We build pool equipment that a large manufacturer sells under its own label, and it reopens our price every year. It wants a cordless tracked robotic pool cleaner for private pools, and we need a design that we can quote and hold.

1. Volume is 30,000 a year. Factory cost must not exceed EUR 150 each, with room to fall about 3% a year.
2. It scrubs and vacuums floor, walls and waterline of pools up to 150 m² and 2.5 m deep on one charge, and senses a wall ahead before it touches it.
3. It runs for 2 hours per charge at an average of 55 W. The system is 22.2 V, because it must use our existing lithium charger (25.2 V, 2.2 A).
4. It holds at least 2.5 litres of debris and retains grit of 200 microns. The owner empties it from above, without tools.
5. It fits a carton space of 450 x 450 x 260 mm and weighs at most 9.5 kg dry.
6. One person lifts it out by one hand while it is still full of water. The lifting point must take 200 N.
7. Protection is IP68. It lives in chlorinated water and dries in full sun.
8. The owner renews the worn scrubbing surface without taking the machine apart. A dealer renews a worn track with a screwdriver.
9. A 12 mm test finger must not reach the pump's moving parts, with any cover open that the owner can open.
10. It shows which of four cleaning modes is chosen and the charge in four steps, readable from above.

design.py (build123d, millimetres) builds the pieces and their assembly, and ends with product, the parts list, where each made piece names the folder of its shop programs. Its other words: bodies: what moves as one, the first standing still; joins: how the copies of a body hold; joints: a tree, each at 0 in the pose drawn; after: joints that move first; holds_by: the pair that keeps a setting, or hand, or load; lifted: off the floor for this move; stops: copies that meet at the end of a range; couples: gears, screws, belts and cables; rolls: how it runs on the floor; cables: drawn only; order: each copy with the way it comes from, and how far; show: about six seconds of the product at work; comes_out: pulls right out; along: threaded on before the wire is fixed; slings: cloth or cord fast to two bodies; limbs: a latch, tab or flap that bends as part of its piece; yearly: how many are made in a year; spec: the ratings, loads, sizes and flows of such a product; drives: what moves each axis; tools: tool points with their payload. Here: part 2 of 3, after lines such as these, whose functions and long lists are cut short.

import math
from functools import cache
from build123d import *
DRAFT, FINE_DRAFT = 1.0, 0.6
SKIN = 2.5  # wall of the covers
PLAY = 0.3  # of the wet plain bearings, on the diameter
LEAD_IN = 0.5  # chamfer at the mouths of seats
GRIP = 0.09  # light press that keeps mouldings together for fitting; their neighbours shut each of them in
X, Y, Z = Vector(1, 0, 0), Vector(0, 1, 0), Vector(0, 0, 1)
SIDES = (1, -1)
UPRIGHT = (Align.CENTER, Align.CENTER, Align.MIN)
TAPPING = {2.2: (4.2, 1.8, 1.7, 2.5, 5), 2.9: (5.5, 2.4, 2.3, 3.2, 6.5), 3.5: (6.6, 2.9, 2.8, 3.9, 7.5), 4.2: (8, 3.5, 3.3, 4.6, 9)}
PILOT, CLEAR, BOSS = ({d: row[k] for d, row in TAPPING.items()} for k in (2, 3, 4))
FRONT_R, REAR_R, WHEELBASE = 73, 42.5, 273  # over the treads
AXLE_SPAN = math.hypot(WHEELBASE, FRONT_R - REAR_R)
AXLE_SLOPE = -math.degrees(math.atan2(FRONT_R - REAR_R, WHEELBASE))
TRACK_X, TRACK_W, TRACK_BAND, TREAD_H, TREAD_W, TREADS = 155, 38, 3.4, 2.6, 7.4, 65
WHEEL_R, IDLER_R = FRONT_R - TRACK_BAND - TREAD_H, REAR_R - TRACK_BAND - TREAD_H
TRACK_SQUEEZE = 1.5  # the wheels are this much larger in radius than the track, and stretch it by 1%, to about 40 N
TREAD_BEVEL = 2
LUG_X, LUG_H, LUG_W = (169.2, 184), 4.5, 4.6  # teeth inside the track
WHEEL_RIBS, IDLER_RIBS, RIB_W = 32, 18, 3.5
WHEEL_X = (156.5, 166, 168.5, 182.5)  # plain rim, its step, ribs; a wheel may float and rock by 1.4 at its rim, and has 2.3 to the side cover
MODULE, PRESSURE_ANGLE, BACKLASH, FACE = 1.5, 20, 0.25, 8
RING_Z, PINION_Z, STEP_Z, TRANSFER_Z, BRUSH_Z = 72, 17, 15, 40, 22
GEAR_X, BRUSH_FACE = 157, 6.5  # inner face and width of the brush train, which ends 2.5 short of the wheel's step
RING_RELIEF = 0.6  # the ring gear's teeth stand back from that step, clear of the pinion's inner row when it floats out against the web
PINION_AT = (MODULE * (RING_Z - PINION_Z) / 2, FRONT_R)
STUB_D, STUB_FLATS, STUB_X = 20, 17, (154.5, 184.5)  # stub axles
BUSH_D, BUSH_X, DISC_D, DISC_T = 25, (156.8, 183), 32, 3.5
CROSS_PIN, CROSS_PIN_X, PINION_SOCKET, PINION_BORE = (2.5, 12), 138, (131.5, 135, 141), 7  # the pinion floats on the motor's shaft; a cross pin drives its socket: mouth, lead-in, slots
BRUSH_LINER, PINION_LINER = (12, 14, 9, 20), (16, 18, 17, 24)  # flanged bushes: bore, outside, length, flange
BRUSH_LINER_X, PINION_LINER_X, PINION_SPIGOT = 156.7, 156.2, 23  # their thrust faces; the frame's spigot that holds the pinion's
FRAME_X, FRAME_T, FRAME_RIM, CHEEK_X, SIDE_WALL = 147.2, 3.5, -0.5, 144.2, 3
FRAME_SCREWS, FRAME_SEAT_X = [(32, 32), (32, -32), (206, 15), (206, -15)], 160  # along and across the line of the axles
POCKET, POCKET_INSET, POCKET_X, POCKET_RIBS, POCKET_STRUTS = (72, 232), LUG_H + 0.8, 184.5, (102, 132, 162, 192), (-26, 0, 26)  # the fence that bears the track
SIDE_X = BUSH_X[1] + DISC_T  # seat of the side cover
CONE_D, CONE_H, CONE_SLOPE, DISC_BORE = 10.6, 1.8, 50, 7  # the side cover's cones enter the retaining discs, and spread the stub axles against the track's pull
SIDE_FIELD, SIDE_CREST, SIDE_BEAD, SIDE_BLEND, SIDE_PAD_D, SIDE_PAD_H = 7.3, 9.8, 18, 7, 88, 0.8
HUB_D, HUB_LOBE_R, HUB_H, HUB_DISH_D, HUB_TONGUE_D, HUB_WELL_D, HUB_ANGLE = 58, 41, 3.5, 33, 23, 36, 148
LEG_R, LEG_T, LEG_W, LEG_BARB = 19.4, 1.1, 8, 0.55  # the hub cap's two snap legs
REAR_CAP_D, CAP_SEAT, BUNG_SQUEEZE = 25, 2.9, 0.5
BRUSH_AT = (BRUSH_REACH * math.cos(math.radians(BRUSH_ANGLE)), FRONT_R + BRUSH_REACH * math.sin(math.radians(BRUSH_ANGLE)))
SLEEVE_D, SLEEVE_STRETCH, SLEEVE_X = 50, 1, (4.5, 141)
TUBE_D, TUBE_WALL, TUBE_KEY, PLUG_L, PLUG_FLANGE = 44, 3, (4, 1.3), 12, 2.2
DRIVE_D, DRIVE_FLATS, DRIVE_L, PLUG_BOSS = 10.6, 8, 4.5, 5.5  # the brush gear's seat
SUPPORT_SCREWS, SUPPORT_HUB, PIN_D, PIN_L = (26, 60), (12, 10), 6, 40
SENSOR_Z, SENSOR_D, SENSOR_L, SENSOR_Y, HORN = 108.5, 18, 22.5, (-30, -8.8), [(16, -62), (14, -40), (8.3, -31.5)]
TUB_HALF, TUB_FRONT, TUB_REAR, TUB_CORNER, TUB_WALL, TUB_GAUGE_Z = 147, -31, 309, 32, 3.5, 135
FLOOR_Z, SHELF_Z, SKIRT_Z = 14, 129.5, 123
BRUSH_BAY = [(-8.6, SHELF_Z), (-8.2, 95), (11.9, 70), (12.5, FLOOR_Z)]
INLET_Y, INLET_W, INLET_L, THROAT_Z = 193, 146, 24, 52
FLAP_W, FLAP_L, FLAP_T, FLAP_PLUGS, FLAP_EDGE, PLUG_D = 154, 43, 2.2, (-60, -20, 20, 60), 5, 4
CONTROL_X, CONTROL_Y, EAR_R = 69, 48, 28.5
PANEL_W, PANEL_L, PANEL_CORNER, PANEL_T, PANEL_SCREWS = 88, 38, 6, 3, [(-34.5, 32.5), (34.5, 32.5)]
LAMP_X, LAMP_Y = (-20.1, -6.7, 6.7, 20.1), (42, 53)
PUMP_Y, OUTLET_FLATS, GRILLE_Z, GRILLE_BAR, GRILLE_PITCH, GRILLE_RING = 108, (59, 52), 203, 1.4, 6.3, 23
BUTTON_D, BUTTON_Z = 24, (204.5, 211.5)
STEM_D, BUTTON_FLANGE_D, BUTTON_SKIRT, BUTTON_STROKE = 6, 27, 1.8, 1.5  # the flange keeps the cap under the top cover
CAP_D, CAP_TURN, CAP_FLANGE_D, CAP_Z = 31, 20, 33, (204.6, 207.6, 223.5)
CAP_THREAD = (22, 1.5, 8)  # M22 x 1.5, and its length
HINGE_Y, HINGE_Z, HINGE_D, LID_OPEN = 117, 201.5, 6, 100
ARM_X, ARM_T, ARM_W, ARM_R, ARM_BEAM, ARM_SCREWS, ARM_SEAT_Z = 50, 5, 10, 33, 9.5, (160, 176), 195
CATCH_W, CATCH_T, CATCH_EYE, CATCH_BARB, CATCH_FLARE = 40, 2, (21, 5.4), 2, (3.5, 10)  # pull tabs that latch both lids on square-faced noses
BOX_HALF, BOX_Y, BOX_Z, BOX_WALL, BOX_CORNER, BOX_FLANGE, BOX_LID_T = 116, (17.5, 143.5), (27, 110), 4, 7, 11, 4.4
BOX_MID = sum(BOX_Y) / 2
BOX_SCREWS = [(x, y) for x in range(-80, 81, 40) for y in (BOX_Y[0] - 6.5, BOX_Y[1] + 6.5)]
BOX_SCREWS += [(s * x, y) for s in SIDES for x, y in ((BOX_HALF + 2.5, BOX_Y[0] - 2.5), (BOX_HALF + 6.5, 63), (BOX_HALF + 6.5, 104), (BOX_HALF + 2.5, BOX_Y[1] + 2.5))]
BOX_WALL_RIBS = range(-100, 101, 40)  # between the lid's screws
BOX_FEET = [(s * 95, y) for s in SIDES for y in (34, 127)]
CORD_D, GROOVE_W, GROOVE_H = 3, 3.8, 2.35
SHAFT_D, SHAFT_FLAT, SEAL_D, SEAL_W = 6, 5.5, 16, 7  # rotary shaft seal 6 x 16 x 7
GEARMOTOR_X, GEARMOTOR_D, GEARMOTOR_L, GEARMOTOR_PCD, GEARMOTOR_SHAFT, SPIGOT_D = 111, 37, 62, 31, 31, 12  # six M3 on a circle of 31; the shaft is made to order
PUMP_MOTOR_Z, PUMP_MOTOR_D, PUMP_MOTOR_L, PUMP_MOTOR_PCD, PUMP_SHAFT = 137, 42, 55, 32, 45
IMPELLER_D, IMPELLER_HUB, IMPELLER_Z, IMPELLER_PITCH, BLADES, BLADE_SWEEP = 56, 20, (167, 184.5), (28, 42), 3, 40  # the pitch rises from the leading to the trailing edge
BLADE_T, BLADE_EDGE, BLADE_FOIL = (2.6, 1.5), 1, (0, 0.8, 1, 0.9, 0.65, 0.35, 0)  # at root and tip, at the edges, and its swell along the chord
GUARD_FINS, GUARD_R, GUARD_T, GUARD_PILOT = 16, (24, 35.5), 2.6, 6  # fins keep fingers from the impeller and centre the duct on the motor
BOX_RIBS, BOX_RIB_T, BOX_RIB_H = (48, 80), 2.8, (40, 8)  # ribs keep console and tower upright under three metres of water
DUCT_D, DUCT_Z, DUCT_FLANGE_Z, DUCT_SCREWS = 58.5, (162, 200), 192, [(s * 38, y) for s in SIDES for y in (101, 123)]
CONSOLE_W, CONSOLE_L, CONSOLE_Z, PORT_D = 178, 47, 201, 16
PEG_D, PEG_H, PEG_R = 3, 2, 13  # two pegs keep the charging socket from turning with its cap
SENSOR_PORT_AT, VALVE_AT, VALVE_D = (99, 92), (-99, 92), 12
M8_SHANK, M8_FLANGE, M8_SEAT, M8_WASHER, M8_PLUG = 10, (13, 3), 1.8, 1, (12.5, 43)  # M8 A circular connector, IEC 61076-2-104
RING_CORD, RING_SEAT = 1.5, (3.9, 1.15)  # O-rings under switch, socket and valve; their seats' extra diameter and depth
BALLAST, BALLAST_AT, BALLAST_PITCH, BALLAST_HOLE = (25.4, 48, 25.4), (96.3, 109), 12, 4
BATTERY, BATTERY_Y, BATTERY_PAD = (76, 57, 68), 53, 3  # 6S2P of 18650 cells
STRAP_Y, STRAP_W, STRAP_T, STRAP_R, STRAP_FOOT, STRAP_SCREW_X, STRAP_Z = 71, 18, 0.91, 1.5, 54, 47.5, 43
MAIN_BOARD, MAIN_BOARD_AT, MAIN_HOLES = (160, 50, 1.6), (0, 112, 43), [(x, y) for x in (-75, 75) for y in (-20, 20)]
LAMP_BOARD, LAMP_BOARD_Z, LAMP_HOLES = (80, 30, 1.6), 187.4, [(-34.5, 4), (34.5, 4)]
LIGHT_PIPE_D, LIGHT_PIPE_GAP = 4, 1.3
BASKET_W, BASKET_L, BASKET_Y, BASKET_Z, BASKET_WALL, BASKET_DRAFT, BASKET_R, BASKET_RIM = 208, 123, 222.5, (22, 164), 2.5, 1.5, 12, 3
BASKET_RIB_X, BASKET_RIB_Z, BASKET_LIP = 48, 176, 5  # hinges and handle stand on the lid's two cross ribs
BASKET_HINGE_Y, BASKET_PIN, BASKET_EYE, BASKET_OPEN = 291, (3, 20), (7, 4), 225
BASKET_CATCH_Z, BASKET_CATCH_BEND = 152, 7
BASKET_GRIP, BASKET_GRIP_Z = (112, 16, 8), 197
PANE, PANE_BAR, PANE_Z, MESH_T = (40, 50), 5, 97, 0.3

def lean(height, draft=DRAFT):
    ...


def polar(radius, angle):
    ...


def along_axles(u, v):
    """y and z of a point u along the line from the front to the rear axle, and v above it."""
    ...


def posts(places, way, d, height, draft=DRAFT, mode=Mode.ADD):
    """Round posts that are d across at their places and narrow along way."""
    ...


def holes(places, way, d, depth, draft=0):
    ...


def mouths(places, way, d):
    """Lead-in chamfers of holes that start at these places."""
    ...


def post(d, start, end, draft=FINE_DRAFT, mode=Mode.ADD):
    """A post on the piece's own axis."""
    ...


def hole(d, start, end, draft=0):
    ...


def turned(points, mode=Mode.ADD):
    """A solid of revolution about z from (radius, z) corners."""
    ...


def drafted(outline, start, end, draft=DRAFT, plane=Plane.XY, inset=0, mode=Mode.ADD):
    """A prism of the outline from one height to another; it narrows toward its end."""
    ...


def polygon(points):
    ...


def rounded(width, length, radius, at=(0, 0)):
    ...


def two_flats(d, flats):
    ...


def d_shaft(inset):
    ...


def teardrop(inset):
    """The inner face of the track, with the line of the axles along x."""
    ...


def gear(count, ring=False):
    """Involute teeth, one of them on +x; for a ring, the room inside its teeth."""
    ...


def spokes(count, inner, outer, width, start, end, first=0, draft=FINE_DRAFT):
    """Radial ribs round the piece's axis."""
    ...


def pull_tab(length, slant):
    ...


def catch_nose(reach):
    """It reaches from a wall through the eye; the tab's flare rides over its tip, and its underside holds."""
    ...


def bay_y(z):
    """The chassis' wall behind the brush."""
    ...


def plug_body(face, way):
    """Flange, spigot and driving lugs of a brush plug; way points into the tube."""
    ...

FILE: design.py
def make_outer_plug():
    face, shoulder = SLEEVE_X[1] + PLUG_FLANGE, GEAR_X
    with BuildPart() as plug:
        plug_body(SLEEVE_X[1], -1)
        post(BRUSH_LINER[0] + 6, face, CHEEK_X - 0.3, 0)
        post(BRUSH_LINER[0] - 0.15, face, shoulder, 0.5)
        drafted(two_flats(DRIVE_D, DRIVE_FLATS), shoulder, shoulder + DRIVE_L, 0)
        hole(6, SLEEVE_X[1], shoulder - PLUG_BOSS, FINE_DRAFT)
        hole(PILOT[3.5], shoulder + DRIVE_L, shoulder - PLUG_BOSS, 0.5)
    return plug.part


def make_inner_plug():
    face, recess = SLEEVE_X[0] - PLUG_FLANGE, SUPPORT_HUB[1] / 2 + 0.6
    with BuildPart() as plug:
        plug_body(SLEEVE_X[0], 1)
        post(PIN_D + 5.5, SLEEVE_X[0], PIN_L / 2 + 3)
        post(SUPPORT_HUB[0] + 5.5, SLEEVE_X[0], recess + 2.2)
        hole(SUPPORT_HUB[0] + 1.2, face, recess, DRAFT)
        hole(PIN_D + PLAY + 0.25, recess, PIN_L / 2 + 0.8, 0.5)  # blind, so that the pin can't walk
        mouths([(0, 0, recess)], Z, PIN_D + PLAY + 0.25)
    return plug.part


# ---------------------------------------------------------------- track sides; on the round pieces z is the robot's x

AXLE_PLANE = Plane((0, 0, FRONT_R), x_dir=(0, *polar(1, AXLE_SLOPE)), z_dir=X)


def cheek_plan(inset):
    bay = [(y - 0.4, z - 0.2) for y, z in BRUSH_BAY[1:-1]]
    with BuildSketch() as sketch:
        add(polygon([(-90, -10), (BRUSH_BAY[-1][0] - 0.1, -10), *bay[::-1], (BRUSH_BAY[0][0] - 0.4, SKIRT_Z - 0.4), (TUB_FRONT - 0.3, SKIRT_Z - 0.4), (TUB_FRONT - 0.3, 150), (-90, 150)])(inset))
        with Locations((0, FRONT_R)):
            Circle(WHEEL_R + FRAME_RIM - inset, mode=Mode.INTERSECT)
    return sketch.sketch


def pocket_plan(span):
    """The room between the track's runs, over a span of the line of the axles."""
    spread = math.asin((WHEEL_R - IDLER_R) / AXLE_SPAN)
    half = [(u, (WHEEL_R - POCKET_INSET) / math.cos(spread) - u * math.tan(spread)) for u in span]

    def outline(inset):
        with BuildSketch() as sketch:
            add(polygon([*half, *[(u, -v) for u, v in half[::-1]]])(inset))
            fillet(sketch.vertices(), 5 - inset)
        return sketch.sketch

    return outline


def stub_room(inset):
    """The hollows of both stub axles."""
    posts([(CHEEK_X - 1, *along_axles(u, 0)) for u in (0, AXLE_SPAN)], X, 14.2 + 2 * inset, STUB_X[1] - SKIN - CHEEK_X + 1 + inset, FINE_DRAFT)


@cache
def make_left_frame():
    out, liners = FRAME_X + FRAME_T, ((BRUSH_AT, BRUSH_LINER, BRUSH_LINER_X), (PINION_AT, PINION_LINER, PINION_LINER_X))
    axles, seats = [along_axles(u, 0) for u in (0, AXLE_SPAN)], [along_axles(u, v) for u, v in FRAME_SCREWS]
    with BuildPart() as hollows:
        stub_room(0)
        posts([(STUB_X[1] - 1, y, z) for y, z in axles], -X, BOSS[4.2] - 0.6, 14, FINE_DRAFT, Mode.SUBTRACT)
    with BuildPart() as stub:
        drafted(two_flats(STUB_D, STUB_FLATS), FRAME_X, STUB_X[1], FINE_DRAFT, inset=-lean(STUB_X[0] - FRAME_X, FINE_DRAFT))
        chamfer(stub.faces().sort_by(Axis.Z)[-1].edges(), 0.4)
        add(spokes(4, 8, 14, 2.6, FRAME_X, STUB_X[0], 45))  # the bush stops on these
    with BuildPart() as fence:
        drafted(pocket_plan(POCKET), out - 1, POCKET_X, FINE_DRAFT, AXLE_PLANE)
        for span in zip((POCKET[0], *POCKET_RIBS), (*[u + SIDE_WALL for u in POCKET_RIBS], POCKET[1])):
            drafted(pocket_plan(span), POCKET_X, out - 1, FINE_DRAFT, AXLE_PLANE, SIDE_WALL, Mode.SUBTRACT)
        for v in POCKET_STRUTS:  # against the track's pull
            drafted(rounded(POCKET[1] - POCKET[0] - SIDE_WALL, SIDE_WALL, 0, (sum(POCKET) / 2, v)), out - 1, POCKET_X, FINE_DRAFT, AXLE_PLANE)
    with BuildPart() as frame:
        drafted(teardrop, FRAME_X, TRACK_X - 1, DRAFT, AXLE_PLANE, -FRAME_RIM)
        drafted(cheek_plan, CHEEK_X, FRAME_X, 0, Plane.YZ)
        drafted(teardrop, TRACK_X - 1, out, DRAFT, AXLE_PLANE, SIDE_WALL - FRAME_RIM, Mode.SUBTRACT)
        drafted(cheek_plan, FRAME_X, out, 0, Plane.YZ, SIDE_WALL + 0.2, Mode.SUBTRACT)
        add([AXLE_PLANE * Pos(u, 0) * stub.part for u in (0, AXLE_SPAN)])
        add([AXLE_PLANE * Pos(u, 0) * rib for u, r in ((0, WHEEL_R), (AXLE_SPAN, IDLER_R)) for rib in spokes(4, 12, r - 2, 2, FRAME_X, TRACK_X - 1.2, 45)])
        add(fence.part)
        posts([(FRAME_X, *PINION_AT)], -X, PINION_SPIGOT, FRAME_X - PINION_LINER_X + PINION_LINER[2], FINE_DRAFT)  # it pilots in the chassis' wall, and closes it
        chamfer(frame.edges().group_by(Axis.X)[0], LEAD_IN)
        for at, size, face in liners:
            posts([(FRAME_X, *at)], X, size[1] + 6, face - 1 - FRAME_X)
        posts([(out, y, z) for y, z in seats], X, BOSS[4.2] + 6, FRAME_SEAT_X + SKIN - out)
        add(hollows.part, mode=Mode.SUBTRACT)
        for at, size, face in liners:
            holes([(face, *at)], -X, size[1] - GRIP, PINION_LINER[2] + 1)
            mouths([(face - 1, *at)], -X, size[1] - GRIP)
        holes([(FRAME_X, y, z) for y, z in seats], X, BOSS[4.2] + 0.7, FRAME_SEAT_X - FRAME_X, DRAFT)
        holes([(FRAME_SEAT_X, y, z) for y, z in seats], X, CLEAR[4.2], SKIN)
        holes([(STUB_X[1], y, z) for y, z in axles], -X, PILOT[4.2], 16, 0.5)
    return frame.part


def make_right_frame():
    with BuildPart() as frame:
        add(mirror(make_left_frame(), Plane.YZ, mode=Mode.PRIVATE))
    return frame.part


def make_axle_bush():
    with BuildPart() as bush:
        post(BUSH_D, *BUSH_X)
        chamfer(bush.edges().sort_by(Axis.Z)[-1], 0.5)
        post(DISC_D, BUSH_X[0], STUB_X[0], DRAFT)
        drafted(two_flats(STUB_D, STUB_FLATS), STUB_X[0], BUSH_X[1], FINE_DRAFT, inset=-0.08, mode=Mode.SUBTRACT)
    return bush.part


def make_retaining_disc():
    with BuildPart() as disc:
        post(DISC_D, BUSH_X[1], SIDE_X, DRAFT)
        drafted(two_flats(STUB_D, STUB_FLATS), BUSH_X[1], STUB_X[1], 0, inset=lean(BUSH_X[1] - STUB_X[0], FINE_DRAFT) - 0.1, mode=Mode.SUBTRACT)
        hole(DISC_BORE, STUB_X[1], SIDE_X)
        hole(CONE_D + 0.2, SIDE_X, SIDE_X - CONE_H, CONE_SLOPE)
    return disc.part


def bore_r(x):
    """Radius of a hub that runs on the axle bush."""
    return (BUSH_D + PLAY) / 2 - lean(x - BUSH_X[0], FINE_DRAFT)


def hub(start, web, end):
    thick = bore_r(web) + 3
    turned([(bore_r(start) + 0.5, start), (thick - lean(web - start), start), (thick, web), (thick - lean(end - web), end), (bore_r(end), end), (bore_r(start + 0.5), start + 0.5)])


def make_drive_wheel():
    edge, step, ribs, end = WHEEL_X
    web, drum = step + FACE, MODULE * (RING_Z / 2 + 1.25) + 2.4
    rim = WHEEL_R + TRACK_SQUEEZE
    with BuildPart() as wheel:
        turned([(rim - 2.6, edge), (rim - 0.15, edge), (rim, step), (rim, ribs), (drum, ribs), (drum - 0.25, end), (drum - 2.4, end), (drum - 2.6, web + 3),
                (14, web + 3), (14, web), (48, web), (48, step), (rim - 2.8, step)])
        drafted(gear(RING_Z, True), step, web, 0, mode=Mode.SUBTRACT)
        hole(MODULE * (RING_Z + 3), step, step + RING_RELIEF, 10)
        hub(GEAR_X + BRUSH_FACE + 0.2, web + 1.5, BUSH_X[1] - 0.3)
        add(spokes(WHEEL_RIBS, drum - 1, rim, RIB_W, ribs, end))
        add(spokes(6, 14, drum - 2, 2.2, web + 2, end - 0.5))
        with BuildSketch(Plane.XY.offset(web)):  # windows between the spokes let the water out
            with PolarLocations(22, 6, 30):
                Circle(4.5)
        extrude(amount=3, mode=Mode.SUBTRACT)
    return wheel.part


def make_idler():
    edge, step, ribs, end = WHEEL_X
    drum, rim = IDLER_R - LUG_H - 1, IDLER_R + TRACK_SQUEEZE
    with BuildPart() as idler:
        turned([(rim - 2.5, edge), (rim - 0.15, edge), (rim, step), (rim, ribs), (drum, ribs), (drum - 0.25, end), (drum - 2.3, end), (drum - 2.6, ribs), (14, ribs), (14, step), (rim - 2.7, step)])
        hub(GEAR_X, step + 1, BUSH_X[1] - 0.3)
        add(spokes(IDLER_RIBS, drum - 1, rim, RIB_W - 0.4, ribs, end))
        add(spokes(4, 14, drum - 2, 2, ribs - 1, end - 4))
    return idler.part


def make_pinion():
    """Two shallow flats keep the mould's seam off its bush. Whichever way the cross pin stands, the pointed ends between four slots turn the pinion onto it."""
    (mouth, throat, seat), shoulder, middle = PINION_SOCKET, PINION_LINER_X + PLAY, GEAR_X + FACE
    slot, reach, journal = CROSS_PIN[0] / 2 + PLAY, CROSS_PIN[1] + 0.6, PINION_LINER[0] - PLAY
    half = [(slot + 3.4, mouth), (slot, throat), (slot - lean(seat - throat, FINE_DRAFT), seat)]
    with BuildPart() as socket:
        for plane in (Plane.XZ, Plane.YZ):
            drafted(polygon([*half, *[(-u, z) for u, z in half[::-1]]]), -reach, reach, 0, plane)
        post(reach + 0.2, mouth, seat, mode=Mode.INTERSECT)
    with BuildPart() as pinion:
        post(journal, mouth, shoulder, 0)
        chamfer(pinion.edges().sort_by(Axis.Z)[0], LEAD_IN)
        drafted(rounded(journal - 0.15, 2 * journal, 0), mouth, shoulder, 0, mode=Mode.INTERSECT)
        post(MODULE * (STEP_Z - 2.6), shoulder, GEAR_X, 0)
        drafted(gear(STEP_Z), GEAR_X, middle, 0)
        drafted(gear(PINION_Z), middle, middle + FACE, 0)
        hole(15, middle + FACE, GEAR_X + 3, 3)
        hole(10.5, GEAR_X + 3, seat + 2, DRAFT)
        hole(PINION_BORE, mouth, seat + 2, FINE_DRAFT)
        add(socket.part, mode=Mode.SUBTRACT)
    return pinion.part


def make_transfer_gear():
    rim, end = MODULE * (TRANSFER_Z - 2.5) - 6, GEAR_X + BRUSH_FACE
    with BuildPart() as wheel:
        drafted(gear(TRANSFER_Z), GEAR_X, end, 0)
        hole(rim, GEAR_X, GEAR_X + 2, 3)
        hole(rim, end, end - 2, 3)
        hole(BUSH_D + 3, GEAR_X, end)
        hub(GEAR_X, GEAR_X + BRUSH_FACE / 2, end)
    return wheel.part


def make_brush_gear():
    end = GEAR_X + BRUSH_FACE
    with BuildPart() as wheel:
        drafted(gear(BRUSH_Z), GEAR_X, end, 0, Plane.XY.rotated((0, 0, 180 / BRUSH_Z)))
        turned([(7.3, end), (7.5, GEAR_X + 2.5), (11.9, GEAR_X + 2.5), (12.1, end)], Mode.SUBTRACT)
        drafted(two_flats(DRIVE_D, DRIVE_FLATS), GEAR_X, GEAR_X + DRIVE_L, 0, inset=-0.05, mode=Mode.SUBTRACT)
        hole(CLEAR[3.5], GEAR_X, end)
    return wheel.part


def track_places():
    """A plane on the track's inner face at each tread: x along the track, z outward."""
    core = 2  # depth of the layer that keeps its length
    wrap = 180 - math.degrees(math.acos((WHEEL_R - IDLER_R) / AXLE_SPAN))
    run = math.sqrt(AXLE_SPAN**2 - (WHEEL_R - IDLER_R) ** 2)
    front, rear = math.radians(wrap) * (WHEEL_R + core), math.radians(180 - wrap) * (IDLER_R + core)
    places = []
    for k in range(-(TREADS // 2), TREADS // 2 + 1):
        s = abs(k) * 2 * (front + run + rear) / TREADS
        straight = min(max(s - front, 0), run) / run
        angle = 180 - wrap * min(s / front, 1) - (180 - wrap) * max(s - front - run, 0) / rear
        out = Vector(polar(1, angle if k >= 0 else -angle))
        places.append(Plane(X * AXLE_SPAN * straight + out * (WHEEL_R + (IDLER_R - WHEEL_R) * straight), x_dir=Z.cross(out), z_dir=out))
    return places


def make_track():
    top = TRACK_BAND + TREAD_H
    with BuildPart() as cleat:
        flank = [(TREAD_W / 2 + lean(TREAD_H + 1, 25), TRACK_BAND - 1), (TREAD_W / 2, top)]
        drafted(polygon([*flank, *[(-u, v) for u, v in flank[::-1]]]), -TRACK_X, -TRACK_X - TRACK_W, 0, Plane.XZ)
        chamfer(cleat.edges().group_by(Axis.Z)[-1].filter_by(Axis.X), TREAD_BEVEL)
    with BuildPart() as lug:
        drafted(rounded(LUG_W + 0.4, LUG_X[1] - LUG_X[0], 0, (0, sum(LUG_X) / 2)), 1, -LUG_H, 12)
    with BuildPart() as track:
        drafted(teardrop, TRACK_X, TRACK_X + TRACK_W, 0, inset=-TRACK_BAND)
        drafted(teardrop, TRACK_X, TRACK_X + TRACK_W, 0, mode=Mode.SUBTRACT)
        add([place * tooth.part for place in track_places() for tooth in (cleat, lug)])
    return track.part


@cache
def side_form(inset):
    """The side cover as one solid, or the room behind it; z counts from its seat."""
    with BuildPart() as form:
        drafted(teardrop, -1.7 - inset, SIDE_CREST - inset, 2, inset=0.3 + inset)
        fillet(form.faces().sort_by(Axis.Z)[-1].edges(), 4 - inset)
        drafted(teardrop, SIDE_CREST - inset + 0.5, SIDE_FIELD - inset, 60, inset=SIDE_BEAD - lean(SIDE_CREST - SIDE_FIELD + 0.5, 60) - 0.27 * inset, mode=Mode.SUBTRACT)
        fillet(form.faces().sort_by(Axis.Z)[-1].inner_wires()[0].edges(), SIDE_BLEND - inset)
        fillet([e for e in form.edges() if abs(e.center().Z - SIDE_FIELD + inset) < 0.01], SIDE_BLEND + inset)
        for u, d, top in ((0, HUB_WELL_D, SIDE_FIELD + SIDE_PAD_H), (AXLE_SPAN, REAR_CAP_D, SIDE_FIELD)):  # wells for the caps
            holes([(u, 0, SIDE_CREST)], -Z, d + 2 * inset, SIDE_CREST - top + CAP_SEAT, 2 * bool(inset))
            holes([(u, 0, top - CAP_SEAT)], -Z, d - 0.4 + 2 * inset, top - CAP_SEAT - SIDE_WALL + inset, 5)
    return form.part


def leg_slots(grow):
    """Slots for the hub cap's legs, as it stands on the left and on the right of the robot."""
    for angle in (way * (HUB_ANGLE - AXLE_SLOPE) + half for way in SIDES for half in (0, 180)):
        yield Plane.XY.rotated((0, 0, angle)), rounded(2.4 + 2 * grow, LEG_W + 0.6 + 2 * grow, 0, (LEG_R + 1.2, 0))


def make_side_cover():
    inner, outer, back = HUB_WELL_D / 2 + SIDE_WALL, SIDE_PAD_D / 2 - 0.5, SIDE_FIELD - SIDE_WALL
    with BuildPart() as cover:
        add(side_form(0))
        add(side_form(SIDE_WALL), mode=Mode.SUBTRACT)
        turned([(HUB_WELL_D / 2, SIDE_FIELD), (SIDE_PAD_D / 2 + 0.3, SIDE_FIELD), (SIDE_PAD_D / 2, SIDE_FIELD + SIDE_PAD_H), (HUB_WELL_D / 2 + 0.4, SIDE_FIELD + SIDE_PAD_H)])
        turned([(inner, back - 0.5), (outer, back - 0.5), (outer - 1.5, back + SIDE_PAD_H), (inner + 1.5, back + SIDE_PAD_H)], Mode.SUBTRACT)  # keeps the wall even
        posts([(u, 0, 0) for u in (0, AXLE_SPAN)], -Z, CONE_D, CONE_H, CONE_SLOPE)  # pilots in the retaining discs
        holes([(u, 0, SIDE_WALL) for u in (0, AXLE_SPAN)], -Z, CLEAR[4.2], 5)
        for plane, slot in leg_slots(0):
            drafted(slot, -0.5, SIDE_CREST, FINE_DRAFT, plane, mode=Mode.SUBTRACT)
    return cover.part


def make_hub_cap():
    wall, disc, edge, face = 1.8, HUB_H - 1.2, -SIDE_FIELD - SIDE_PAD_H, LEG_R + 0.15
    leg = [(face, 0.5), (face + LEG_T, 0.5), (face + LEG_T, edge - 2.6), (face + 0.2, edge - 2.6), (LEG_R - LEG_BARB, edge - 0.9), (LEG_R - LEG_BARB, edge - 0.4), (face, edge)]
    lobe = polygon([(21, -16), (HUB_LOBE_R - 1.3, -11), (HUB_LOBE_R, 0), (HUB_LOBE_R - 1.3, 11), (21, 16)])
    neck = polygon([(0, -HUB_TONGUE_D / 2), (23, -15.5), (23, 15.5), (0, HUB_TONGUE_D / 2)])
    with BuildPart() as tongue:
        post(HUB_TONGUE_D + 0.8, wall - CAP_SEAT, HUB_H, 5)
        drafted(neck, wall - CAP_SEAT, HUB_H, 5)
        post(HUB_DISH_D + 1, -CAP_SEAT, HUB_H + 1, 0, Mode.INTERSECT)
    with BuildPart() as hollow:  # room for the axle screw's head
        post(HUB_TONGUE_D - 3, -CAP_SEAT, HUB_H - 2, 5)
        drafted(neck, -CAP_SEAT, HUB_H - 2, 5, inset=wall)
        post(HUB_WELL_D - 2 * wall, -CAP_SEAT, HUB_H, 3, Mode.INTERSECT)
    with BuildPart() as cap:
        post(HUB_WELL_D - PLAY, 0, -CAP_SEAT, 0)
        chamfer(cap.edges().sort_by(Axis.Z)[0], 0.5)
        post(HUB_D, 0, disc, 15)
        post(HUB_DISH_D + 10, 0, HUB_H, 10)
        for k in range(3):
            drafted(lobe, 0, HUB_H - 1, DRAFT, Plane.XY.rotated((0, 0, 120 * k)))
            drafted(lobe, HUB_H - 1, HUB_H, 40, Plane.XY.rotated((0, 0, 120 * k)), lean(HUB_H - 1))
        hole(HUB_DISH_D, HUB_H, wall - CAP_SEAT, 30)
        add(tongue.part)
        add(hollow.part, mode=Mode.SUBTRACT)
        for side in SIDES:  # they hook under the well's floor
            drafted(polygon([(side * x, z) for x, z in leg]), -LEG_W / 2, LEG_W / 2, 0, Plane.XZ)
    return cap.part


def make_rear_cap():
    """A soft bung with a sealing ring round its skirt."""
    r, ring = (REAR_CAP_D + BUNG_SQUEEZE) / 2, -CAP_SEAT / 2
    with BuildPart() as cap:
        turned([(0, 0.6), (r - 0.6, 0.6), (r, 0), (r, ring + 0.5), (r + 0.25, ring), (r - 0.6, -CAP_SEAT), (0, -CAP_SEAT)])
        hole(REAR_CAP_D - 4.4, -CAP_SEAT, -1.1, DRAFT)
    return cap.part


# ---------------------------------------------------------------- dry box and pump

BOX_FLOOR = BOX_Z[0] + BOX_WALL
BOX_TOP = BOX_Z[1] + BOX_LID_T
SEAL_STACK = 2 * SEAL_W + 0.6
box_plan = rounded(2 * BOX_HALF, BOX_Y[1] - BOX_Y[0], BOX_CORNER, (0, BOX_MID))
console_plan = rounded(CONSOLE_W, CONSOLE_L, 12, (0, CONTROL_Y - 0.5))
GEARMOTOR_HOLES = [polar(GEARMOTOR_PCD / 2, angle) for angle in (30, 150, 210, 330)]
PUMP_HOLES = [polar(PUMP_MOTOR_PCD / 2, 45 + 90 * k) for k in range(4)]
BALLAST_SCREWS = [(s * BALLAST_AT[0], BALLAST_AT[1] + e * BALLAST_PITCH / 2) for s in SIDES for e in SIDES]
MOTOR_SEAT_X = BOX_HALF  # the heads of the gear motors' screws bear here


def gasket_line(inset):
    return box_plan(inset + 0.6)


def make_dry_box():
    y, z = PINION_AT
    with BuildPart() as groove:
        drafted(gasket_line, BOX_Z[1], BOX_Z[1] - GROOVE_H, 0, inset=-GROOVE_W / 2)
        drafted(gasket_line, BOX_Z[1], BOX_Z[1] - GROOVE_H, 0, inset=GROOVE_W / 2, mode=Mode.SUBTRACT)
    with BuildPart() as fence:  # round the battery
        drafted(rounded(*BATTERY[:2], 1, (0, BATTERY_Y)), BOX_FLOOR - 1, BOX_FLOOR + 8, inset=-2.4)
        drafted(rounded(*BATTERY[:2], 1, (0, BATTERY_Y)), BOX_FLOOR + 8, BOX_FLOOR - 1, inset=-0.4, mode=Mode.SUBTRACT)
        drafted(rounded(200, 10, 0, (0, BOX_Y[0] + 4)), BOX_FLOOR - 1, BOX_FLOOR + 8, 0, mode=Mode.SUBTRACT)
        for x in (-22, 22):
            drafted(rounded(2.6, 4, 0, (x, BATTERY_Y - BATTERY[1] / 2 - 2.1)), BOX_FLOOR - 1, BOX_FLOOR + 28, 0.5)
    with BuildPart() as box:
        drafted(box_plan, BOX_Z[1], BOX_Z[0], FINE_DRAFT)
        fillet(box.edges().group_by(Axis.Z)[0], 4)
        drafted(box_plan, BOX_Z[1], BOX_Z[1] - 4.4, inset=-BOX_FLANGE)
        posts([(x, v, BOX_Z[1] - 4) for x, v in BOX_SCREWS], -Z, BOSS[3.5], 8.5)
        posts([(x, v, BOX_Z[0] + 1) for x, v in BOX_FEET], -Z, BOSS[3.5] + 0.6, BOX_Z[0] + 1 - FLOOR_Z - TUB_WALL)
        for x in range(-66, 67, 22):  # ribs stiffen the floor against three metres of water
            drafted(rounded(2.2, BOX_Y[1] - BOX_Y[0] - 11, 0, (x, BOX_MID)), BOX_Z[0] + 1, BOX_Z[0] - 7.5)
        for x in BOX_WALL_RIBS:  # and the long rear wall
            drafted(rounded(3.2, 12, 0, (x, BOX_Y[1] + 2)), BOX_Z[1] - 4, BOX_FLOOR + 2, 0.55)
        posts([(x, v, BOX_Z[0] + 1) for x, v in BALLAST_SCREWS], -Z, BOSS[3.5], 7.5)
        drafted(box_plan, BOX_Z[1], BOX_FLOOR, FINE_DRAFT, inset=BOX_WALL, mode=Mode.SUBTRACT)
        holes([(x, v, BOX_FLOOR) for x, v in BALLAST_SCREWS], -Z, PILOT[3.5], 8, 0.5)
        add(groove.part, mode=Mode.SUBTRACT)
        add(fence.part)
        boards = [(MAIN_BOARD_AT[0] + u, MAIN_BOARD_AT[1] + v, MAIN_BOARD_AT[2]) for u, v in MAIN_HOLES]
        seats = boards + [(s * STRAP_SCREW_X, STRAP_Y, STRAP_Z) for s in SIDES]
        posts([(u, v, BOX_FLOOR) for u, v, w in seats], Z, BOSS[2.9] + 0.4, STRAP_Z - BOX_FLOOR)
        holes(seats, -Z, PILOT[2.9], STRAP_Z - BOX_FLOOR, 0.5)
        holes([(x, v, BOX_Z[1]) for x, v in BOX_SCREWS], -Z, PILOT[3.5], 11, 0.5)
        holes([(x, v, FLOOR_Z + TUB_WALL) for x, v in BOX_FEET], Z, PILOT[3.5], 11, 0.5)
        for side in SIDES:
            screws = [(side * GEARMOTOR_X, y + u, z + v) for u, v in GEARMOTOR_HOLES]
            for x, u, v in screws[:2]:  # the motor's face bears on two upright lands
                drafted(rounded(3, 6, 0, (x + side * 1.5, u)), BOX_FLOOR - 1, v + 3.5, 0.5, inset=-lean(screws[2][2] - BOX_FLOOR + 1, 0.5))
            posts([(side * (MOTOR_SEAT_X - 2), u, v) for x, u, v in screws], X * side, 7, 2, 0)
            posts([(side * (MOTOR_SEAT_X - 2), y, z)], X * side, SEAL_D + 6.4, 2 + SEAL_STACK)
            holes([(side * (MOTOR_SEAT_X + SEAL_STACK), y, z)], -X * side, SEAL_D, SEAL_STACK)
            mouths([(side * (MOTOR_SEAT_X + SEAL_STACK), y, z)], -X * side, SEAL_D)
            holes([(side * MOTOR_SEAT_X, y, z)], -X * side, SPIGOT_D + 0.1, 6)
            holes([(side * (GEARMOTOR_X - 1), u, v) for x, u, v in screws], X * side, 3.2, 6)
    return box.part


def make_box_gasket():
    with BuildPart() as gasket:
        path = gasket_line(0).wire()
        with BuildSketch(Plane(path @ 0, z_dir=path % 0)):
            Circle(CORD_D / 2)
        sweep(path=path)
    return gasket.part


@cache
def box_lid_form(inset):
    """The console and motor tower of the dry box's lid, or the room under them."""
    tower = PUMP_MOTOR_D + 2 + 2 * BOX_WALL
    with BuildPart() as form:
        drafted(console_plan, BOX_Z[1] - inset, CONSOLE_Z - inset, FINE_DRAFT, inset=inset - lean(CONSOLE_Z - BOX_Z[1], FINE_DRAFT))
        posts([(0, PUMP_Y, BOX_Z[1] - inset)], Z, tower + 1 - 2 * inset, PUMP_MOTOR_Z + BOX_WALL - BOX_Z[1])
        fillet([e for e in form.edges() if e.center().Z > BOX_TOP and e.bounding_box().size.Z < 0.1], max(2.5 - inset, 0.8))
    return form.part


def guard_fins():
    """They stand round the motor's tower; the two in front tie it to the console."""
    low, bore = DUCT_Z[0], DUCT_D / 2 + 2.4 + PLAY
    with BuildPart() as fins:
        for k in range(GUARD_FINS):
            outer = GUARD_R[1] + (4 if k in (0, GUARD_FINS - 1) else 0)
            drafted(rounded(outer - GUARD_R[0], GUARD_T, 0, ((outer + GUARD_R[0]) / 2, 0)), BOX_Z[1] + 1, low + GUARD_PILOT, 0.55, Plane.XY.rotated((0, 0, (k + 0.5) * 360 / GUARD_FINS - 90)))
        turned([(0, low - 1), (bore, low - 1), (bore + 0.1, low + 2), (bore + 2, low + GUARD_PILOT), (0, low + GUARD_PILOT)], Mode.SUBTRACT)
    return Pos(0, PUMP_Y) * fins.part

def make_box_lid():
    """Moulded clear, so that the lamps shine through its closed wall."""
    ceiling, seat = CONSOLE_Z - BOX_WALL, PUMP_MOTOR_Z + BOX_WALL
    back, (high, low) = CONTROL_Y + CONSOLE_L / 2, BOX_RIB_H
    with BuildPart() as ribs:
        for x in (side * x for side in SIDES for x in BOX_RIBS):
            drafted(rounded(BOX_RIB_T, BOX_Y[1] + 1 - CONTROL_Y, 0, (x, (BOX_Y[1] + 1 + CONTROL_Y) / 2)), BOX_TOP - 1, BOX_TOP + high, FINE_DRAFT)
        drafted(polygon([(back + 3, BOX_TOP + high + 0.5), (BOX_Y[1] + 2, BOX_TOP + low), (BOX_Y[1] + 2, BOX_TOP + high + 0.5)]), -BOX_HALF, BOX_HALF, 0, Plane.YZ, mode=Mode.SUBTRACT)
    with BuildPart() as spigot:
        drafted(box_plan, BOX_Z[1] + 1, BOX_Z[1] - 3, 3, inset=BOX_WALL + 0.2)
        drafted(box_plan, BOX_Z[1] - 3, BOX_Z[1] + 1, 3, inset=BOX_WALL + 1.9, mode=Mode.SUBTRACT)
    with BuildPart() as lid:
        drafted(box_plan, BOX_Z[1], BOX_TOP, inset=-BOX_FLANGE)
        add([box_lid_form(0), *ribs.solids(), *guard_fins().solids()])
        add(box_lid_form(BOX_WALL), mode=Mode.SUBTRACT)
        for side in SIDES:  # webs carry the ribs through the console
            drafted(rounded(BOX_WALL - 0.5, CONSOLE_L - 2, 0, (side * BOX_RIBS[0], CONTROL_Y - 0.5)), ceiling + 0.5, BOX_Z[1], 0.55)
        add(spigot.part)
        posts([(0, PUMP_Y, seat)], Z, SEAL_D + 6.4, SEAL_STACK)
        holes([(0, PUMP_Y, seat + SEAL_STACK)], -Z, SEAL_D, SEAL_STACK)
        mouths([(0, PUMP_Y, seat + SEAL_STACK)], -Z, SEAL_D)
        lamps = [(x, CONTROL_Y + y, LAMP_BOARD_Z + LAMP_BOARD[2]) for x, y in LAMP_HOLES]
        posts([(x, y, ceiling) for x, y, z in lamps], -Z, BOSS[2.9], ceiling - lamps[0][2])
        holes(lamps, Z, PILOT[2.9], ceiling - lamps[0][2] + 0.5)
        posts([(x, y, ceiling) for x in LAMP_X for y in LAMP_Y], -Z, LIGHT_PIPE_D, ceiling - lamps[0][2] - LIGHT_PIPE_GAP)  # a light pipe over each lamp
        posts([(x, y, ceiling) for x, y in PANEL_SCREWS], -Z, BOSS[2.2] + 0.4, 4.5)
        holes([(x, y, CONSOLE_Z) for x, y in PANEL_SCREWS], -Z, PILOT[2.2], 6)
        with BuildSketch(Plane.XY.offset(ceiling)):
            with Locations(*[(s * CONTROL_X, CONTROL_Y) for s in SIDES]):
                Circle(PORT_D / 2 + 0.1)
        extrude(amount=BOX_WALL, mode=Mode.SUBTRACT)
        with BuildSketch(Plane.XY.offset(PUMP_MOTOR_Z)):
            with Locations((0, PUMP_Y)):
                Circle(SPIGOT_D / 2 + 0.05)
                with Locations(*PUMP_HOLES):
                    Circle(1.6)
        extrude(amount=BOX_WALL, mode=Mode.SUBTRACT)
        with BuildSketch(Plane.XY.offset(BOX_Z[1])):
            with Locations(*BOX_SCREWS):
                Circle(CLEAR[3.5] / 2)
            for at, d in ((SENSOR_PORT_AT, M8_SHANK), (VALVE_AT, VALVE_D)):
                with Locations(at):
                    Circle(d / 2 + 0.1)
        extrude(amount=BOX_LID_T, mode=Mode.SUBTRACT)
        holes([(s * CONTROL_X, CONTROL_Y, CONSOLE_Z) for s in SIDES], -Z, PORT_D + RING_SEAT[0], RING_SEAT[1])
        holes([(CONTROL_X, CONTROL_Y + e * PEG_R, CONSOLE_Z) for e in SIDES], -Z, PEG_D + 0.15, PEG_H + 0.2)
        holes([(*VALVE_AT, BOX_TOP)], -Z, VALVE_D + RING_SEAT[0], RING_SEAT[1])
        holes([(*SENSOR_PORT_AT, BOX_TOP)], -Z, M8_FLANGE[0] + 0.9, M8_SEAT)
    return lid.part


def blade_sections(inner, outer, below=0, overrun=0):
    """Radial cuts through a blade, or through the room below its middle. It lifts the water when it turns anticlockwise, seen from above, which tightens its screw."""
    cuts, (first, last) = [], IMPELLER_PITCH
    for k, swell in enumerate(BLADE_FOIL):
        angle = (BLADE_SWEEP + 2 * overrun) * k / (len(BLADE_FOIL) - 1) - overrun
        z = IMPELLER_Z[0] + 7 + (first + (last - first) * angle / BLADE_SWEEP / 2) * angle / 360
        root, tip = (0 if below else (BLADE_EDGE + (t - BLADE_EDGE) * swell) / 2 for t in BLADE_T)
        cuts.append(Plane.XZ.rotated((0, 0, -angle)) * polygon([(inner, z - root - below), (outer, z - tip - below), (outer, z + tip), (inner, z + root)])(0))
    return cuts


def make_impeller():
    low, top = IMPELLER_Z
    seat = PUMP_MOTOR_Z + PUMP_SHAFT
    with BuildPart() as blade:
        loft(blade_sections(IMPELLER_HUB / 2 - 1.4, IMPELLER_D / 2))
        fillet([e for end in blade.faces() if end.is_planar for e in end.edges().sort_by(SortBy.LENGTH)[-2:]], 0.4 * BLADE_EDGE)  # round leading and trailing edges
    with BuildPart() as relief:  # under a blade the hub's draft is reversed
        loft(blade_sections(IMPELLER_HUB / 2 - 2, IMPELLER_HUB, 25, overrun=2))
        post(IMPELLER_HUB - 0.8, top, low - 25, FINE_DRAFT, Mode.SUBTRACT)
    with BuildPart() as impeller:
        post(IMPELLER_HUB, low, top)
        chamfer(impeller.edges().sort_by(Axis.Z)[-1], 0.5)
        with PolarLocations(0, BLADES):
            add(relief.part, mode=Mode.SUBTRACT)
            add(blade.part)
        turned([(5, low), (7.6, low), (7.3, seat - 1), (5.3, seat - 1)], Mode.SUBTRACT)
        drafted(d_shaft, low, seat, 0.5, inset=-0.15, mode=Mode.SUBTRACT)
        hole(3.3, seat, top)
    return impeller.part


def make_duct():
    low, top = DUCT_Z
    bore, flange, lug = DUCT_D / 2, DUCT_FLANGE_Z, ARM_X - ARM_T / 2 - 0.3
    with BuildPart() as duct:
        drafted(rounded(2 * lug, 36, 3, (0, PUMP_Y + 4)), flange, flange + 3)
        for side in SIDES:
            drafted(rounded(3.6, 14, 0, (side * (lug - 2), HINGE_Y)), flange + 2, HINGE_Z + 4)
            posts([(side * (lug - 2), HINGE_Y, HINGE_Z)], X * side, HINGE_D, ARM_T + 3.5, 0)  # trunnions of the lid
        with BuildSketch(Plane.XZ.offset(-PUMP_Y)):
            Polygon((0, low), (bore + 2.4, low), (bore + 2.8, flange), (bore + 2.7, flange + 3), (bore + 0.7, top), (0, top), align=None)
        revolve(axis=Axis((0, PUMP_Y, 0), Z))
        with BuildSketch(Plane.XZ.offset(-PUMP_Y)):
            Polygon((0, low), (bore + 1.4, low), (bore + 0.15, low + 5), (bore - 0.15, flange + 1), (OUTLET_FLATS[1] / 2 + 1, top), (0, top), align=None)
        revolve(axis=Axis((0, PUMP_Y, 0), Z), mode=Mode.SUBTRACT)
        holes([(x, y, flange + 3) for x, y in DUCT_SCREWS], -Z, BOSS[3.5] - 0.2, 0.5)  # pilots for the cover's bosses
        holes([(x, y, flange) for x, y in DUCT_SCREWS], Z, CLEAR[3.5], 3)
    return duct.part


STRAP_TOP = BOX_FLOOR + BATTERY[2] + BATTERY_PAD * 0.7  # its underside, which squeezes the pad
STRAP_LEG = BATTERY[0] / 2 + 1.6  # inner face


def make_battery_strap():
    half, foot, top = STRAP_LEG + STRAP_T / 2, STRAP_Z + STRAP_T / 2, STRAP_TOP + STRAP_T / 2
    with BuildPart() as strap:
        with BuildSketch(Plane.XZ):
            with BuildLine():
                FilletPolyline((-STRAP_FOOT, foot), (-half, foot), (-half, top), (half, top), (half, foot), (STRAP_FOOT, foot), radius=STRAP_R + STRAP_T / 2)
            trace(line_width=STRAP_T)
        extrude(amount=STRAP_W / 2, both=True)
        holes([(s * STRAP_SCREW_X, 0, STRAP_Z) for s in SIDES], Z, CLEAR[2.9], STRAP_T)
    return strap.part


def make_ballast():
    with BuildPart() as ballast:
        Box(*BALLAST, align=UPRIGHT)
        holes([(0, e * BALLAST_PITCH / 2, 0) for e in SIDES], Z, BALLAST_HOLE, BALLAST[2])
    return ballast.part


def make_battery_pad():
    with BuildPart() as pad:
        drafted(rounded(BATTERY[0] - 6, STRAP_W, 2), 0, BATTERY_PAD, 0)
    return pad.part


def bare_board(size, places):
    with BuildPart() as board:
        drafted(rounded(*size[:2], 2), 0, size[2], 0)
        holes([(x, y, 0) for x, y in places], Z, 3.2, size[2])
    return board.part


def make_main_board():
    return bare_board(MAIN_BOARD, MAIN_HOLES)


def make_lamp_board():
    return bare_board(LAMP_BOARD, LAMP_HOLES)


# ---------------------------------------------------------------- filter basket

basket_plan = rounded(BASKET_W, BASKET_L, BASKET_R, (0, BASKET_Y))
BASKET_FLAP_Y = INLET_Y + INLET_L / 2 + 10  # the row of the inlet flap's plugs
LID_PANES = [(x, BASKET_Y + y) for x in (-72, -24, 24, 72) for y in (-31, 31)]
BASKET_CATCH_AT = Pos(0, BASKET_Y - BASKET_L / 2 - BASKET_RIM - 2.5, BASKET_CATCH_Z) * Rot(0, 0, 180)
BASKET_CATCH_L = BASKET_RIB_Z - BASKET_CATCH_Z
MESHES = {"long": (4 * (PANE[0] + PANE_BAR) + 2, 2 * (PANE[1] + PANE_BAR) + 2), "short": (2 * (PANE[0] + PANE_BAR) + 2, 2 * (PANE[1] + PANE_BAR) + 2), "lid": (194, 110)}
GRIP_SCREWS, MESH_HOLE_D = [(s * BASKET_RIB_X, 0) for s in SIDES], 11


def basket_walls():
    """A plane on the inner face of each wall, looking outward, and its count of pane columns."""
    back = BASKET_WALL + lean(BASKET_Z[1] - PANE_Z, BASKET_DRAFT)
    c, s = polar(1, BASKET_DRAFT)
    return [(Plane(Vector(0, BASKET_Y, PANE_Z) + way * (reach / 2 - back), x_dir=Z.cross(way), z_dir=way * c - Z * s), count)
            for way, reach, count in ((Y, BASKET_L, 4), (-Y, BASKET_L, 4), (X, BASKET_W, 2), (-X, BASKET_W, 2))]


def panes(count):
    with BuildSketch() as sketch:
        with GridLocations(PANE[0] + PANE_BAR, PANE[1] + PANE_BAR, count, 2):
            RectangleRounded(*PANE, 3)
    return sketch.sketch


def basket_throat(inset):
    drafted(rounded(INLET_W + 13, INLET_L + 25, 6, (0, INLET_Y + 6)), BASKET_Z[0] + (-1 if inset else 1), THROAT_Z + TUB_WALL * (1 - inset / BASKET_WALL), inset=inset - 0.6)


def hinge_eyes(spread, web, bore):
    """A pair of eyes at each hinge of the basket's lid; the corners of their web count from its axis."""
    (d, t), reach = BASKET_EYE, 20
    side = [(t / 2 - lean(reach, FINE_DRAFT), -reach), (t / 2, 0), (t / 2 - lean(reach, FINE_DRAFT), reach)]
    with BuildPart() as eye:
        with BuildSketch(Plane.YZ):
            Circle(d / 2)
            add(polygon(web)(0))
            Circle(bore / 2, mode=Mode.SUBTRACT)
        extrude(amount=t, both=True)
        drafted(polygon([*side, *[(-x, z) for x, z in side[::-1]]]), -reach, reach, 0, Plane.XZ, mode=Mode.INTERSECT)
    return [Pos(s * BASKET_RIB_X + e * spread, BASKET_HINGE_Y, BASKET_Z[1]) * eye.part for s in SIDES for e in SIDES]


def wall_meshes():
    """The sheets lie on the mould's core, and the walls are moulded onto them."""
    sheets = {4: make_long_mesh(), 2: make_short_mesh()}
    return [plane.location * sheets[count] for plane, count in basket_walls()]


def make_basket():
    low, top = BASKET_Z
    wall, rib = BASKET_Y + BASKET_L / 2 - BASKET_HINGE_Y, BASKET_RIB_Z - top
    stop = Vector(wall + BASKET_RIM - lean(rib), rib).rotate(Axis.Z, -BASKET_OPEN)  # the open lid's edge lies here
    with BuildPart() as room:
        basket_throat(BASKET_WALL)
    with BuildPart() as basket:
        drafted(basket_plan, top, low, BASKET_DRAFT)
        fillet(basket.edges().group_by(Axis.Z)[0], 3.5)
        drafted(basket_plan, top, top - BASKET_RIM, inset=-BASKET_RIM)
        add(hinge_eyes((BASKET_PIN[1] - BASKET_EYE[1]) / 2, [(wall - 1, 0), (0, 0), polar(BASKET_EYE[0] / 2, 180 - BASKET_OPEN), (stop.X, stop.Y), (wall - 1, stop.Y - 2)], BASKET_PIN[0] - GRIP))
        add(BASKET_CATCH_AT * catch_nose(BASKET_RIM + 3.5))
        drafted(basket_plan, top, low + BASKET_WALL, BASKET_DRAFT, inset=BASKET_WALL, mode=Mode.SUBTRACT)
        basket_throat(0)
        add(room.part, mode=Mode.SUBTRACT)
        drafted(rounded(INLET_W, INLET_L, 4, (0, INLET_Y)), THROAT_Z, THROAT_Z + TUB_WALL, 0, mode=Mode.SUBTRACT)
        holes([(x, BASKET_FLAP_Y, THROAT_Z) for x in FLAP_PLUGS], Z, PLUG_D, TUB_WALL)
        for plane, count in basket_walls():
            extrude(plane.offset(-0.5) * panes(count), BASKET_WALL + 1, dir=(plane.z_dir.X, plane.z_dir.Y, 0), mode=Mode.SUBTRACT)
        add(wall_meshes(), mode=Mode.SUBTRACT)
    return basket.part


def make_basket_lid():
    top, plate = BASKET_Z[1], BASKET_Z[1] + BASKET_WALL
    edge, seats = BASKET_Y + BASKET_L / 2 + BASKET_RIM - BASKET_HINGE_Y, [(x, BASKET_Y + y, plate) for x, y in GRIP_SCREWS]
    with BuildPart() as lip:  # it lies inside the rim, so that the walls can't be pressed in
        drafted(basket_plan, top + 1, top - BASKET_LIP, 6, inset=BASKET_WALL + 0.15)
        drafted(basket_plan, top - BASKET_LIP, top + 1, inset=2 * BASKET_WALL, mode=Mode.SUBTRACT)
    with BuildPart() as lid:
        drafted(basket_plan, top, BASKET_RIB_Z, inset=-BASKET_RIM)
        drafted(basket_plan, BASKET_RIB_Z, plate, inset=2 - BASKET_RIM, mode=Mode.SUBTRACT)
        add(lip.part)
        for x, y, z in seats:
            drafted(rounded(2.2, BASKET_L + BASKET_RIM + 1, 0, (x, y)), plate, BASKET_RIB_Z)
        posts(seats, Z, BOSS[4.2] + 4.6, BASKET_RIB_Z - plate)
        holes([(x, y, BASKET_RIB_Z) for x, y, z in seats], -Z, BOSS[4.2] + 0.2 + 2 * lean(BASKET_RIB_Z - plate), BASKET_RIB_Z - plate, DRAFT)
        holes(seats, -Z, CLEAR[4.2], BASKET_WALL)
        add(hinge_eyes(BASKET_PIN[1] / 2 - 1.5 * BASKET_EYE[1] - PLAY, [(edge - 1, 0), (0, 0), polar(BASKET_EYE[0] / 2, 30), (edge - 1, BASKET_RIB_Z - top - 1)], BASKET_PIN[0] + PLAY))
        drafted(rounded(CATCH_W - 0.2, 4.5, 0, (0, BASKET_CATCH_AT.position.Y + 1.8)), BASKET_RIB_Z - CATCH_T, BASKET_RIB_Z, 0)  # the tab hangs from the top of the front rib
        add(BASKET_CATCH_AT * pull_tab(BASKET_CATCH_L, DRAFT))
        with BuildSketch(Plane.XY.offset(top)):
            with Locations(*LID_PANES):
                RectangleRounded(42, 42, 3)
        extrude(amount=BASKET_WALL, mode=Mode.SUBTRACT)
        add(Pos(0, BASKET_Y, top) * make_lid_mesh(), mode=Mode.SUBTRACT)
    return lid.part


def make_basket_handle():
    (length, width, height), foot = BASKET_GRIP, BASKET_Z[1] + BASKET_WALL
    bar, ceiling = rounded(length, width, width / 2 - 1), BASKET_GRIP_Z - BASKET_WALL
    with BuildPart() as handle:
        drafted(bar, BASKET_GRIP_Z - height, BASKET_GRIP_Z)
        fillet(handle.edges().group_by(Axis.Z)[-1], 2.5)
        drafted(bar, BASKET_GRIP_Z - height, ceiling, inset=BASKET_WALL, mode=Mode.SUBTRACT)
        posts([(x, y, ceiling) for x, y in GRIP_SCREWS], -Z, BOSS[4.2] + 2 * lean(ceiling - foot, FINE_DRAFT) - 0.4, ceiling - foot, FINE_DRAFT)
        holes([(x, y, foot) for x, y in GRIP_SCREWS], Z, PILOT[4.2], ceiling - foot, 0.5)
    return handle.part


def mesh(width, length, places=()):
    with BuildPart() as sheet:
        drafted(rounded(width, length, 3), 0, MESH_T, 0)
        if places:
            holes([(x, y, 0) for x, y in places], Z, MESH_HOLE_D, MESH_T)
    return sheet.part


def make_long_mesh():
    return mesh(*MESHES["long"])


def make_short_mesh():
    return mesh(*MESHES["short"])


def make_lid_mesh():
    return mesh(*MESHES["lid"], GRIP_SCREWS)


# ---------------------------------------------------------------- bought parts


def pan_screw(d, length, head_d, head_h, point):
    with BuildPart() as screw:
        turned([(0, -length), (0.1 * d if point else 0.38 * d, -length), (d / 2, -length + (0.8 if point else 0.12) * d), (d / 2, 0), (head_d / 2, 0), (head_d / 2, 0.58 * head_h), (0.33 * head_d, head_h), (0, head_h)])
        with BuildSketch(Plane.XY.offset(head_h)):
            Rectangle(0.52 * head_d, 0.13 * head_d)
            Rectangle(0.13 * head_d, 0.52 * head_d)
        extrude(amount=-0.6 * head_h, mode=Mode.SUBTRACT)
    return screw.part


def make_tapping_screw(d=3.5, length=13):
    return pan_screw(d, length, *TAPPING[d][:2], True)


def make_machine_screw():
    return pan_screw(3, 10, 5.6, 2.4, False)


def make_shaft_seal():
    r, h, w = SHAFT_D / 2, (SEAL_D - SHAFT_D) / 2, SEAL_W
    ring = [(0.93, 0), (1, 0.1), (1, 0.9), (0.93, 1), (0.76, 1), (0.72, 0.95), (0.72, 0.28)]
    lip = [(0.3, 0.28), (0.25, 0.42), (0.3, 0.56), (0.3, 0.76), (0.36, 0.8), (0.36, 0.88), (0.3, 0.95), (0.23, 0.95), (0, 0.72), (0.205, 0.28), (0.22, 0)]
    with BuildPart() as seal:
        turned([(r + a * h, b * w) for a, b in ring] + [(r + a * w, b * w) for a, b in lip])
    return seal.part


def motor_case(d, length, screws, gearbox=0):
    """Its face lies on z = 0, with the centring spigot; the leads leave by a socket at the back."""
    with BuildPart() as case:
        post(d - 0.1, 0, -length, 0)
        chamfer(case.edges(), 0.5)
        if gearbox:
            turned([(d / 2 - 0.6, -gearbox), (d, -gearbox), (d, -gearbox - 1), (d / 2 - 0.6, -gearbox - 1)], Mode.SUBTRACT)
        post(SPIGOT_D, 0, 3, 0)
        drafted(rounded(5, 16, 0, (0.25 * d, 0)), -length, -length - 3, 0)
        hole(SHAFT_D + 0.1, 3, -12)
        holes([(x, y, 0) for x, y in screws], -Z, 3, 8)
    return case.part


GEARMOTOR_TAPS = [polar(GEARMOTOR_PCD / 2, 30 + 60 * k) for k in range(6)]


def make_gear_motor():
    return motor_case(GEARMOTOR_D, GEARMOTOR_L, GEARMOTOR_TAPS, 27)


def make_gear_motor_shaft():
    with BuildPart() as shaft:
        post(SHAFT_D, -11.9, GEARMOTOR_SHAFT, 0)
        chamfer(shaft.edges().sort_by(Axis.Z)[-1], 0.4)
        holes([(-SHAFT_D, 0, CROSS_PIN_X - GEARMOTOR_X)], X, CROSS_PIN[0], 2 * SHAFT_D)
    return shaft.part


def make_cross_pin():
    """Drawn as fitted; free, it is 0.4 larger than its hole."""
    d, length = CROSS_PIN
    with BuildPart() as pin:
        post(d, -length / 2, length / 2, 0)
        chamfer(pin.edges().filter_by(GeomType.CIRCLE), 0.2)
        hole(0.6 * d, -length / 2, length / 2)
        drafted(rounded(0.24, d, 0, (0, d / 2)), -length / 2, length / 2, 0, mode=Mode.SUBTRACT)
    return pin.part


def make_pump_motor():
    return motor_case(PUMP_MOTOR_D, PUMP_MOTOR_L, PUMP_HOLES)


def make_pump_shaft():
    with BuildPart() as shaft:
        post(SHAFT_D, -11.9, IMPELLER_Z[0] - PUMP_MOTOR_Z, 0)
        drafted(d_shaft, IMPELLER_Z[0] - PUMP_MOTOR_Z, PUMP_SHAFT, 0)
        chamfer(shaft.faces().sort_by(Axis.Z)[-1].edges(), 0.4)
        hole(3, PUMP_SHAFT, PUMP_SHAFT - 10)  # M3
    return shaft.part


def make_liner(bore=BRUSH_LINER[0], d=BRUSH_LINER[1], length=BRUSH_LINER[2], flange=BRUSH_LINER[3]):
    r = bore / 2 + 0.04
    with BuildPart() as liner:
        turned([(r, -0.3), (r + 0.3, 0), (flange / 2, 0), (flange / 2, -1), (d / 2, -1), (d / 2, 0.5 - length), (d / 2 - 0.3, -length), (r, -length)])
    return liner.part


def make_dowel(d=PIN_D, length=PIN_L):
    with BuildPart() as pin:
        post(d, 0, length, 0)
        chamfer(pin.edges(), d / 10)
    return pin.part


def make_battery():
    with BuildPart() as pack:
        drafted(rounded(*BATTERY[:2], 9), 0, BATTERY[2], 0)
        chamfer(pack.edges().filter_by(Plane.XY), 1)
    return pack.part


def make_sensor():
    with BuildPart() as sensor:
        turned([(0, -1), (HORN[-1][0] - 0.8, -1), (HORN[-1][0] - 0.3, -0.5), (HORN[-1][0] - 0.3, 0), (SENSOR_D / 2, 0), (SENSOR_D / 2, bay_y(SENSOR_Z + 9) - SENSOR_Y[0]),
                (3, bay_y(SENSOR_Z + 9) - SENSOR_Y[0]), (2.5, SENSOR_L), (0, SENSOR_L)])
    return sensor.part


def hexagon(flats, start, end):
    drafted(polygon([polar(flats / math.sqrt(3), 60 * k) for k in range(6)]), start, end, 0)


def make_panel_nut(d=PORT_D, flats=19, height=3):
    with BuildPart() as nut:
        hexagon(flats, 0, -height)
        hole(d, 0, -height)
    return nut.part


def make_button_body():
    with BuildPart() as body:
        turned([(3.1, 2), (8, 2), (8.8, 1.2), (10.7, 1.2), (10.7, 0), (PORT_D / 2, 0), (PORT_D / 2, -12), (7, -12), (7, -22), (0, -22), (0, -5), (3.1, -5)])
        for side in SIDES:
            drafted(rounded(0.5, 2.8, 0, (side * 4, 0)), -22, -28, 0)
    return body.part


def make_button_stem():
    with BuildPart() as stem:
        post(STEM_D, -3.5, BUTTON_Z[1] - 2 - CONSOLE_Z, 0)
        chamfer(stem.edges().sort_by(Axis.Z)[-1], 0.4)
    return stem.part


def make_charging_socket():
    rim, stop = CAP_THREAD[0] / 2, CAP_Z[0] - CONSOLE_Z  # the cap stops on a collar round its O-ring
    with BuildPart() as socket:
        turned([(6, 4), (6, 11), (rim - 0.6, 11), (rim, 10.4), (rim, 2), (13.6, 2), (13.6, stop), (15.5, stop), (15.5, 0), (PORT_D / 2, 0), (PORT_D / 2, -11), (0, -11), (0, 4)])
        drafted(rounded(2, 2, 0, (0, 5.8)), 4, 10, 0)  # key
        posts([(0, e * PEG_R, 0) for e in SIDES], -Z, PEG_D, PEG_H, 0)
        posts([(s * 2.8, 0, -16) for s in SIDES], Z, 1.8, 25, 0)
    return socket.part


def make_o_ring(bore=PORT_D, cord=RING_CORD):
    with BuildPart() as ring:
        Torus((bore + cord) / 2, cord / 2)
    return ring.part


def make_sensor_washer():
    with BuildPart() as washer:
        post(M8_FLANGE[0], 0, M8_WASHER, 0)
        hole(M8_SHANK, 0, M8_WASHER)
    return washer.part


def make_sensor_socket():
    r, top = M8_FLANGE[0] / 2, M8_FLANGE[1]
    with BuildPart() as socket:
        turned([(0, -15), (2.5, -15), (2.5, -12), (M8_SHANK / 2, -12), (M8_SHANK / 2, 0), (r, 0), (r, top - 0.4), (r - 0.4, top), (4, top), (4, -4), (2.7, -4), (2.7, 2.5), (0, 2.5)])
        drafted(rounded(0.7, 0.9, 0, (2.7, 0)), -4, top, 0, mode=Mode.SUBTRACT)  # keyway
    return socket.part


def make_sensor_plug():
    r, length = M8_PLUG[0] / 2, M8_PLUG[1]
    with BuildPart() as plug:
        turned([(0, 7), (2.8, 7), (2.8, 0), (3.6, 0), (4, 0.4), (4, 6.5), (5, 6.5), (5, 11), (r, 11), (r, length - 10), (r - 0.8, length - 10), (r - 0.8, length), (0, length)])
    return plug.part
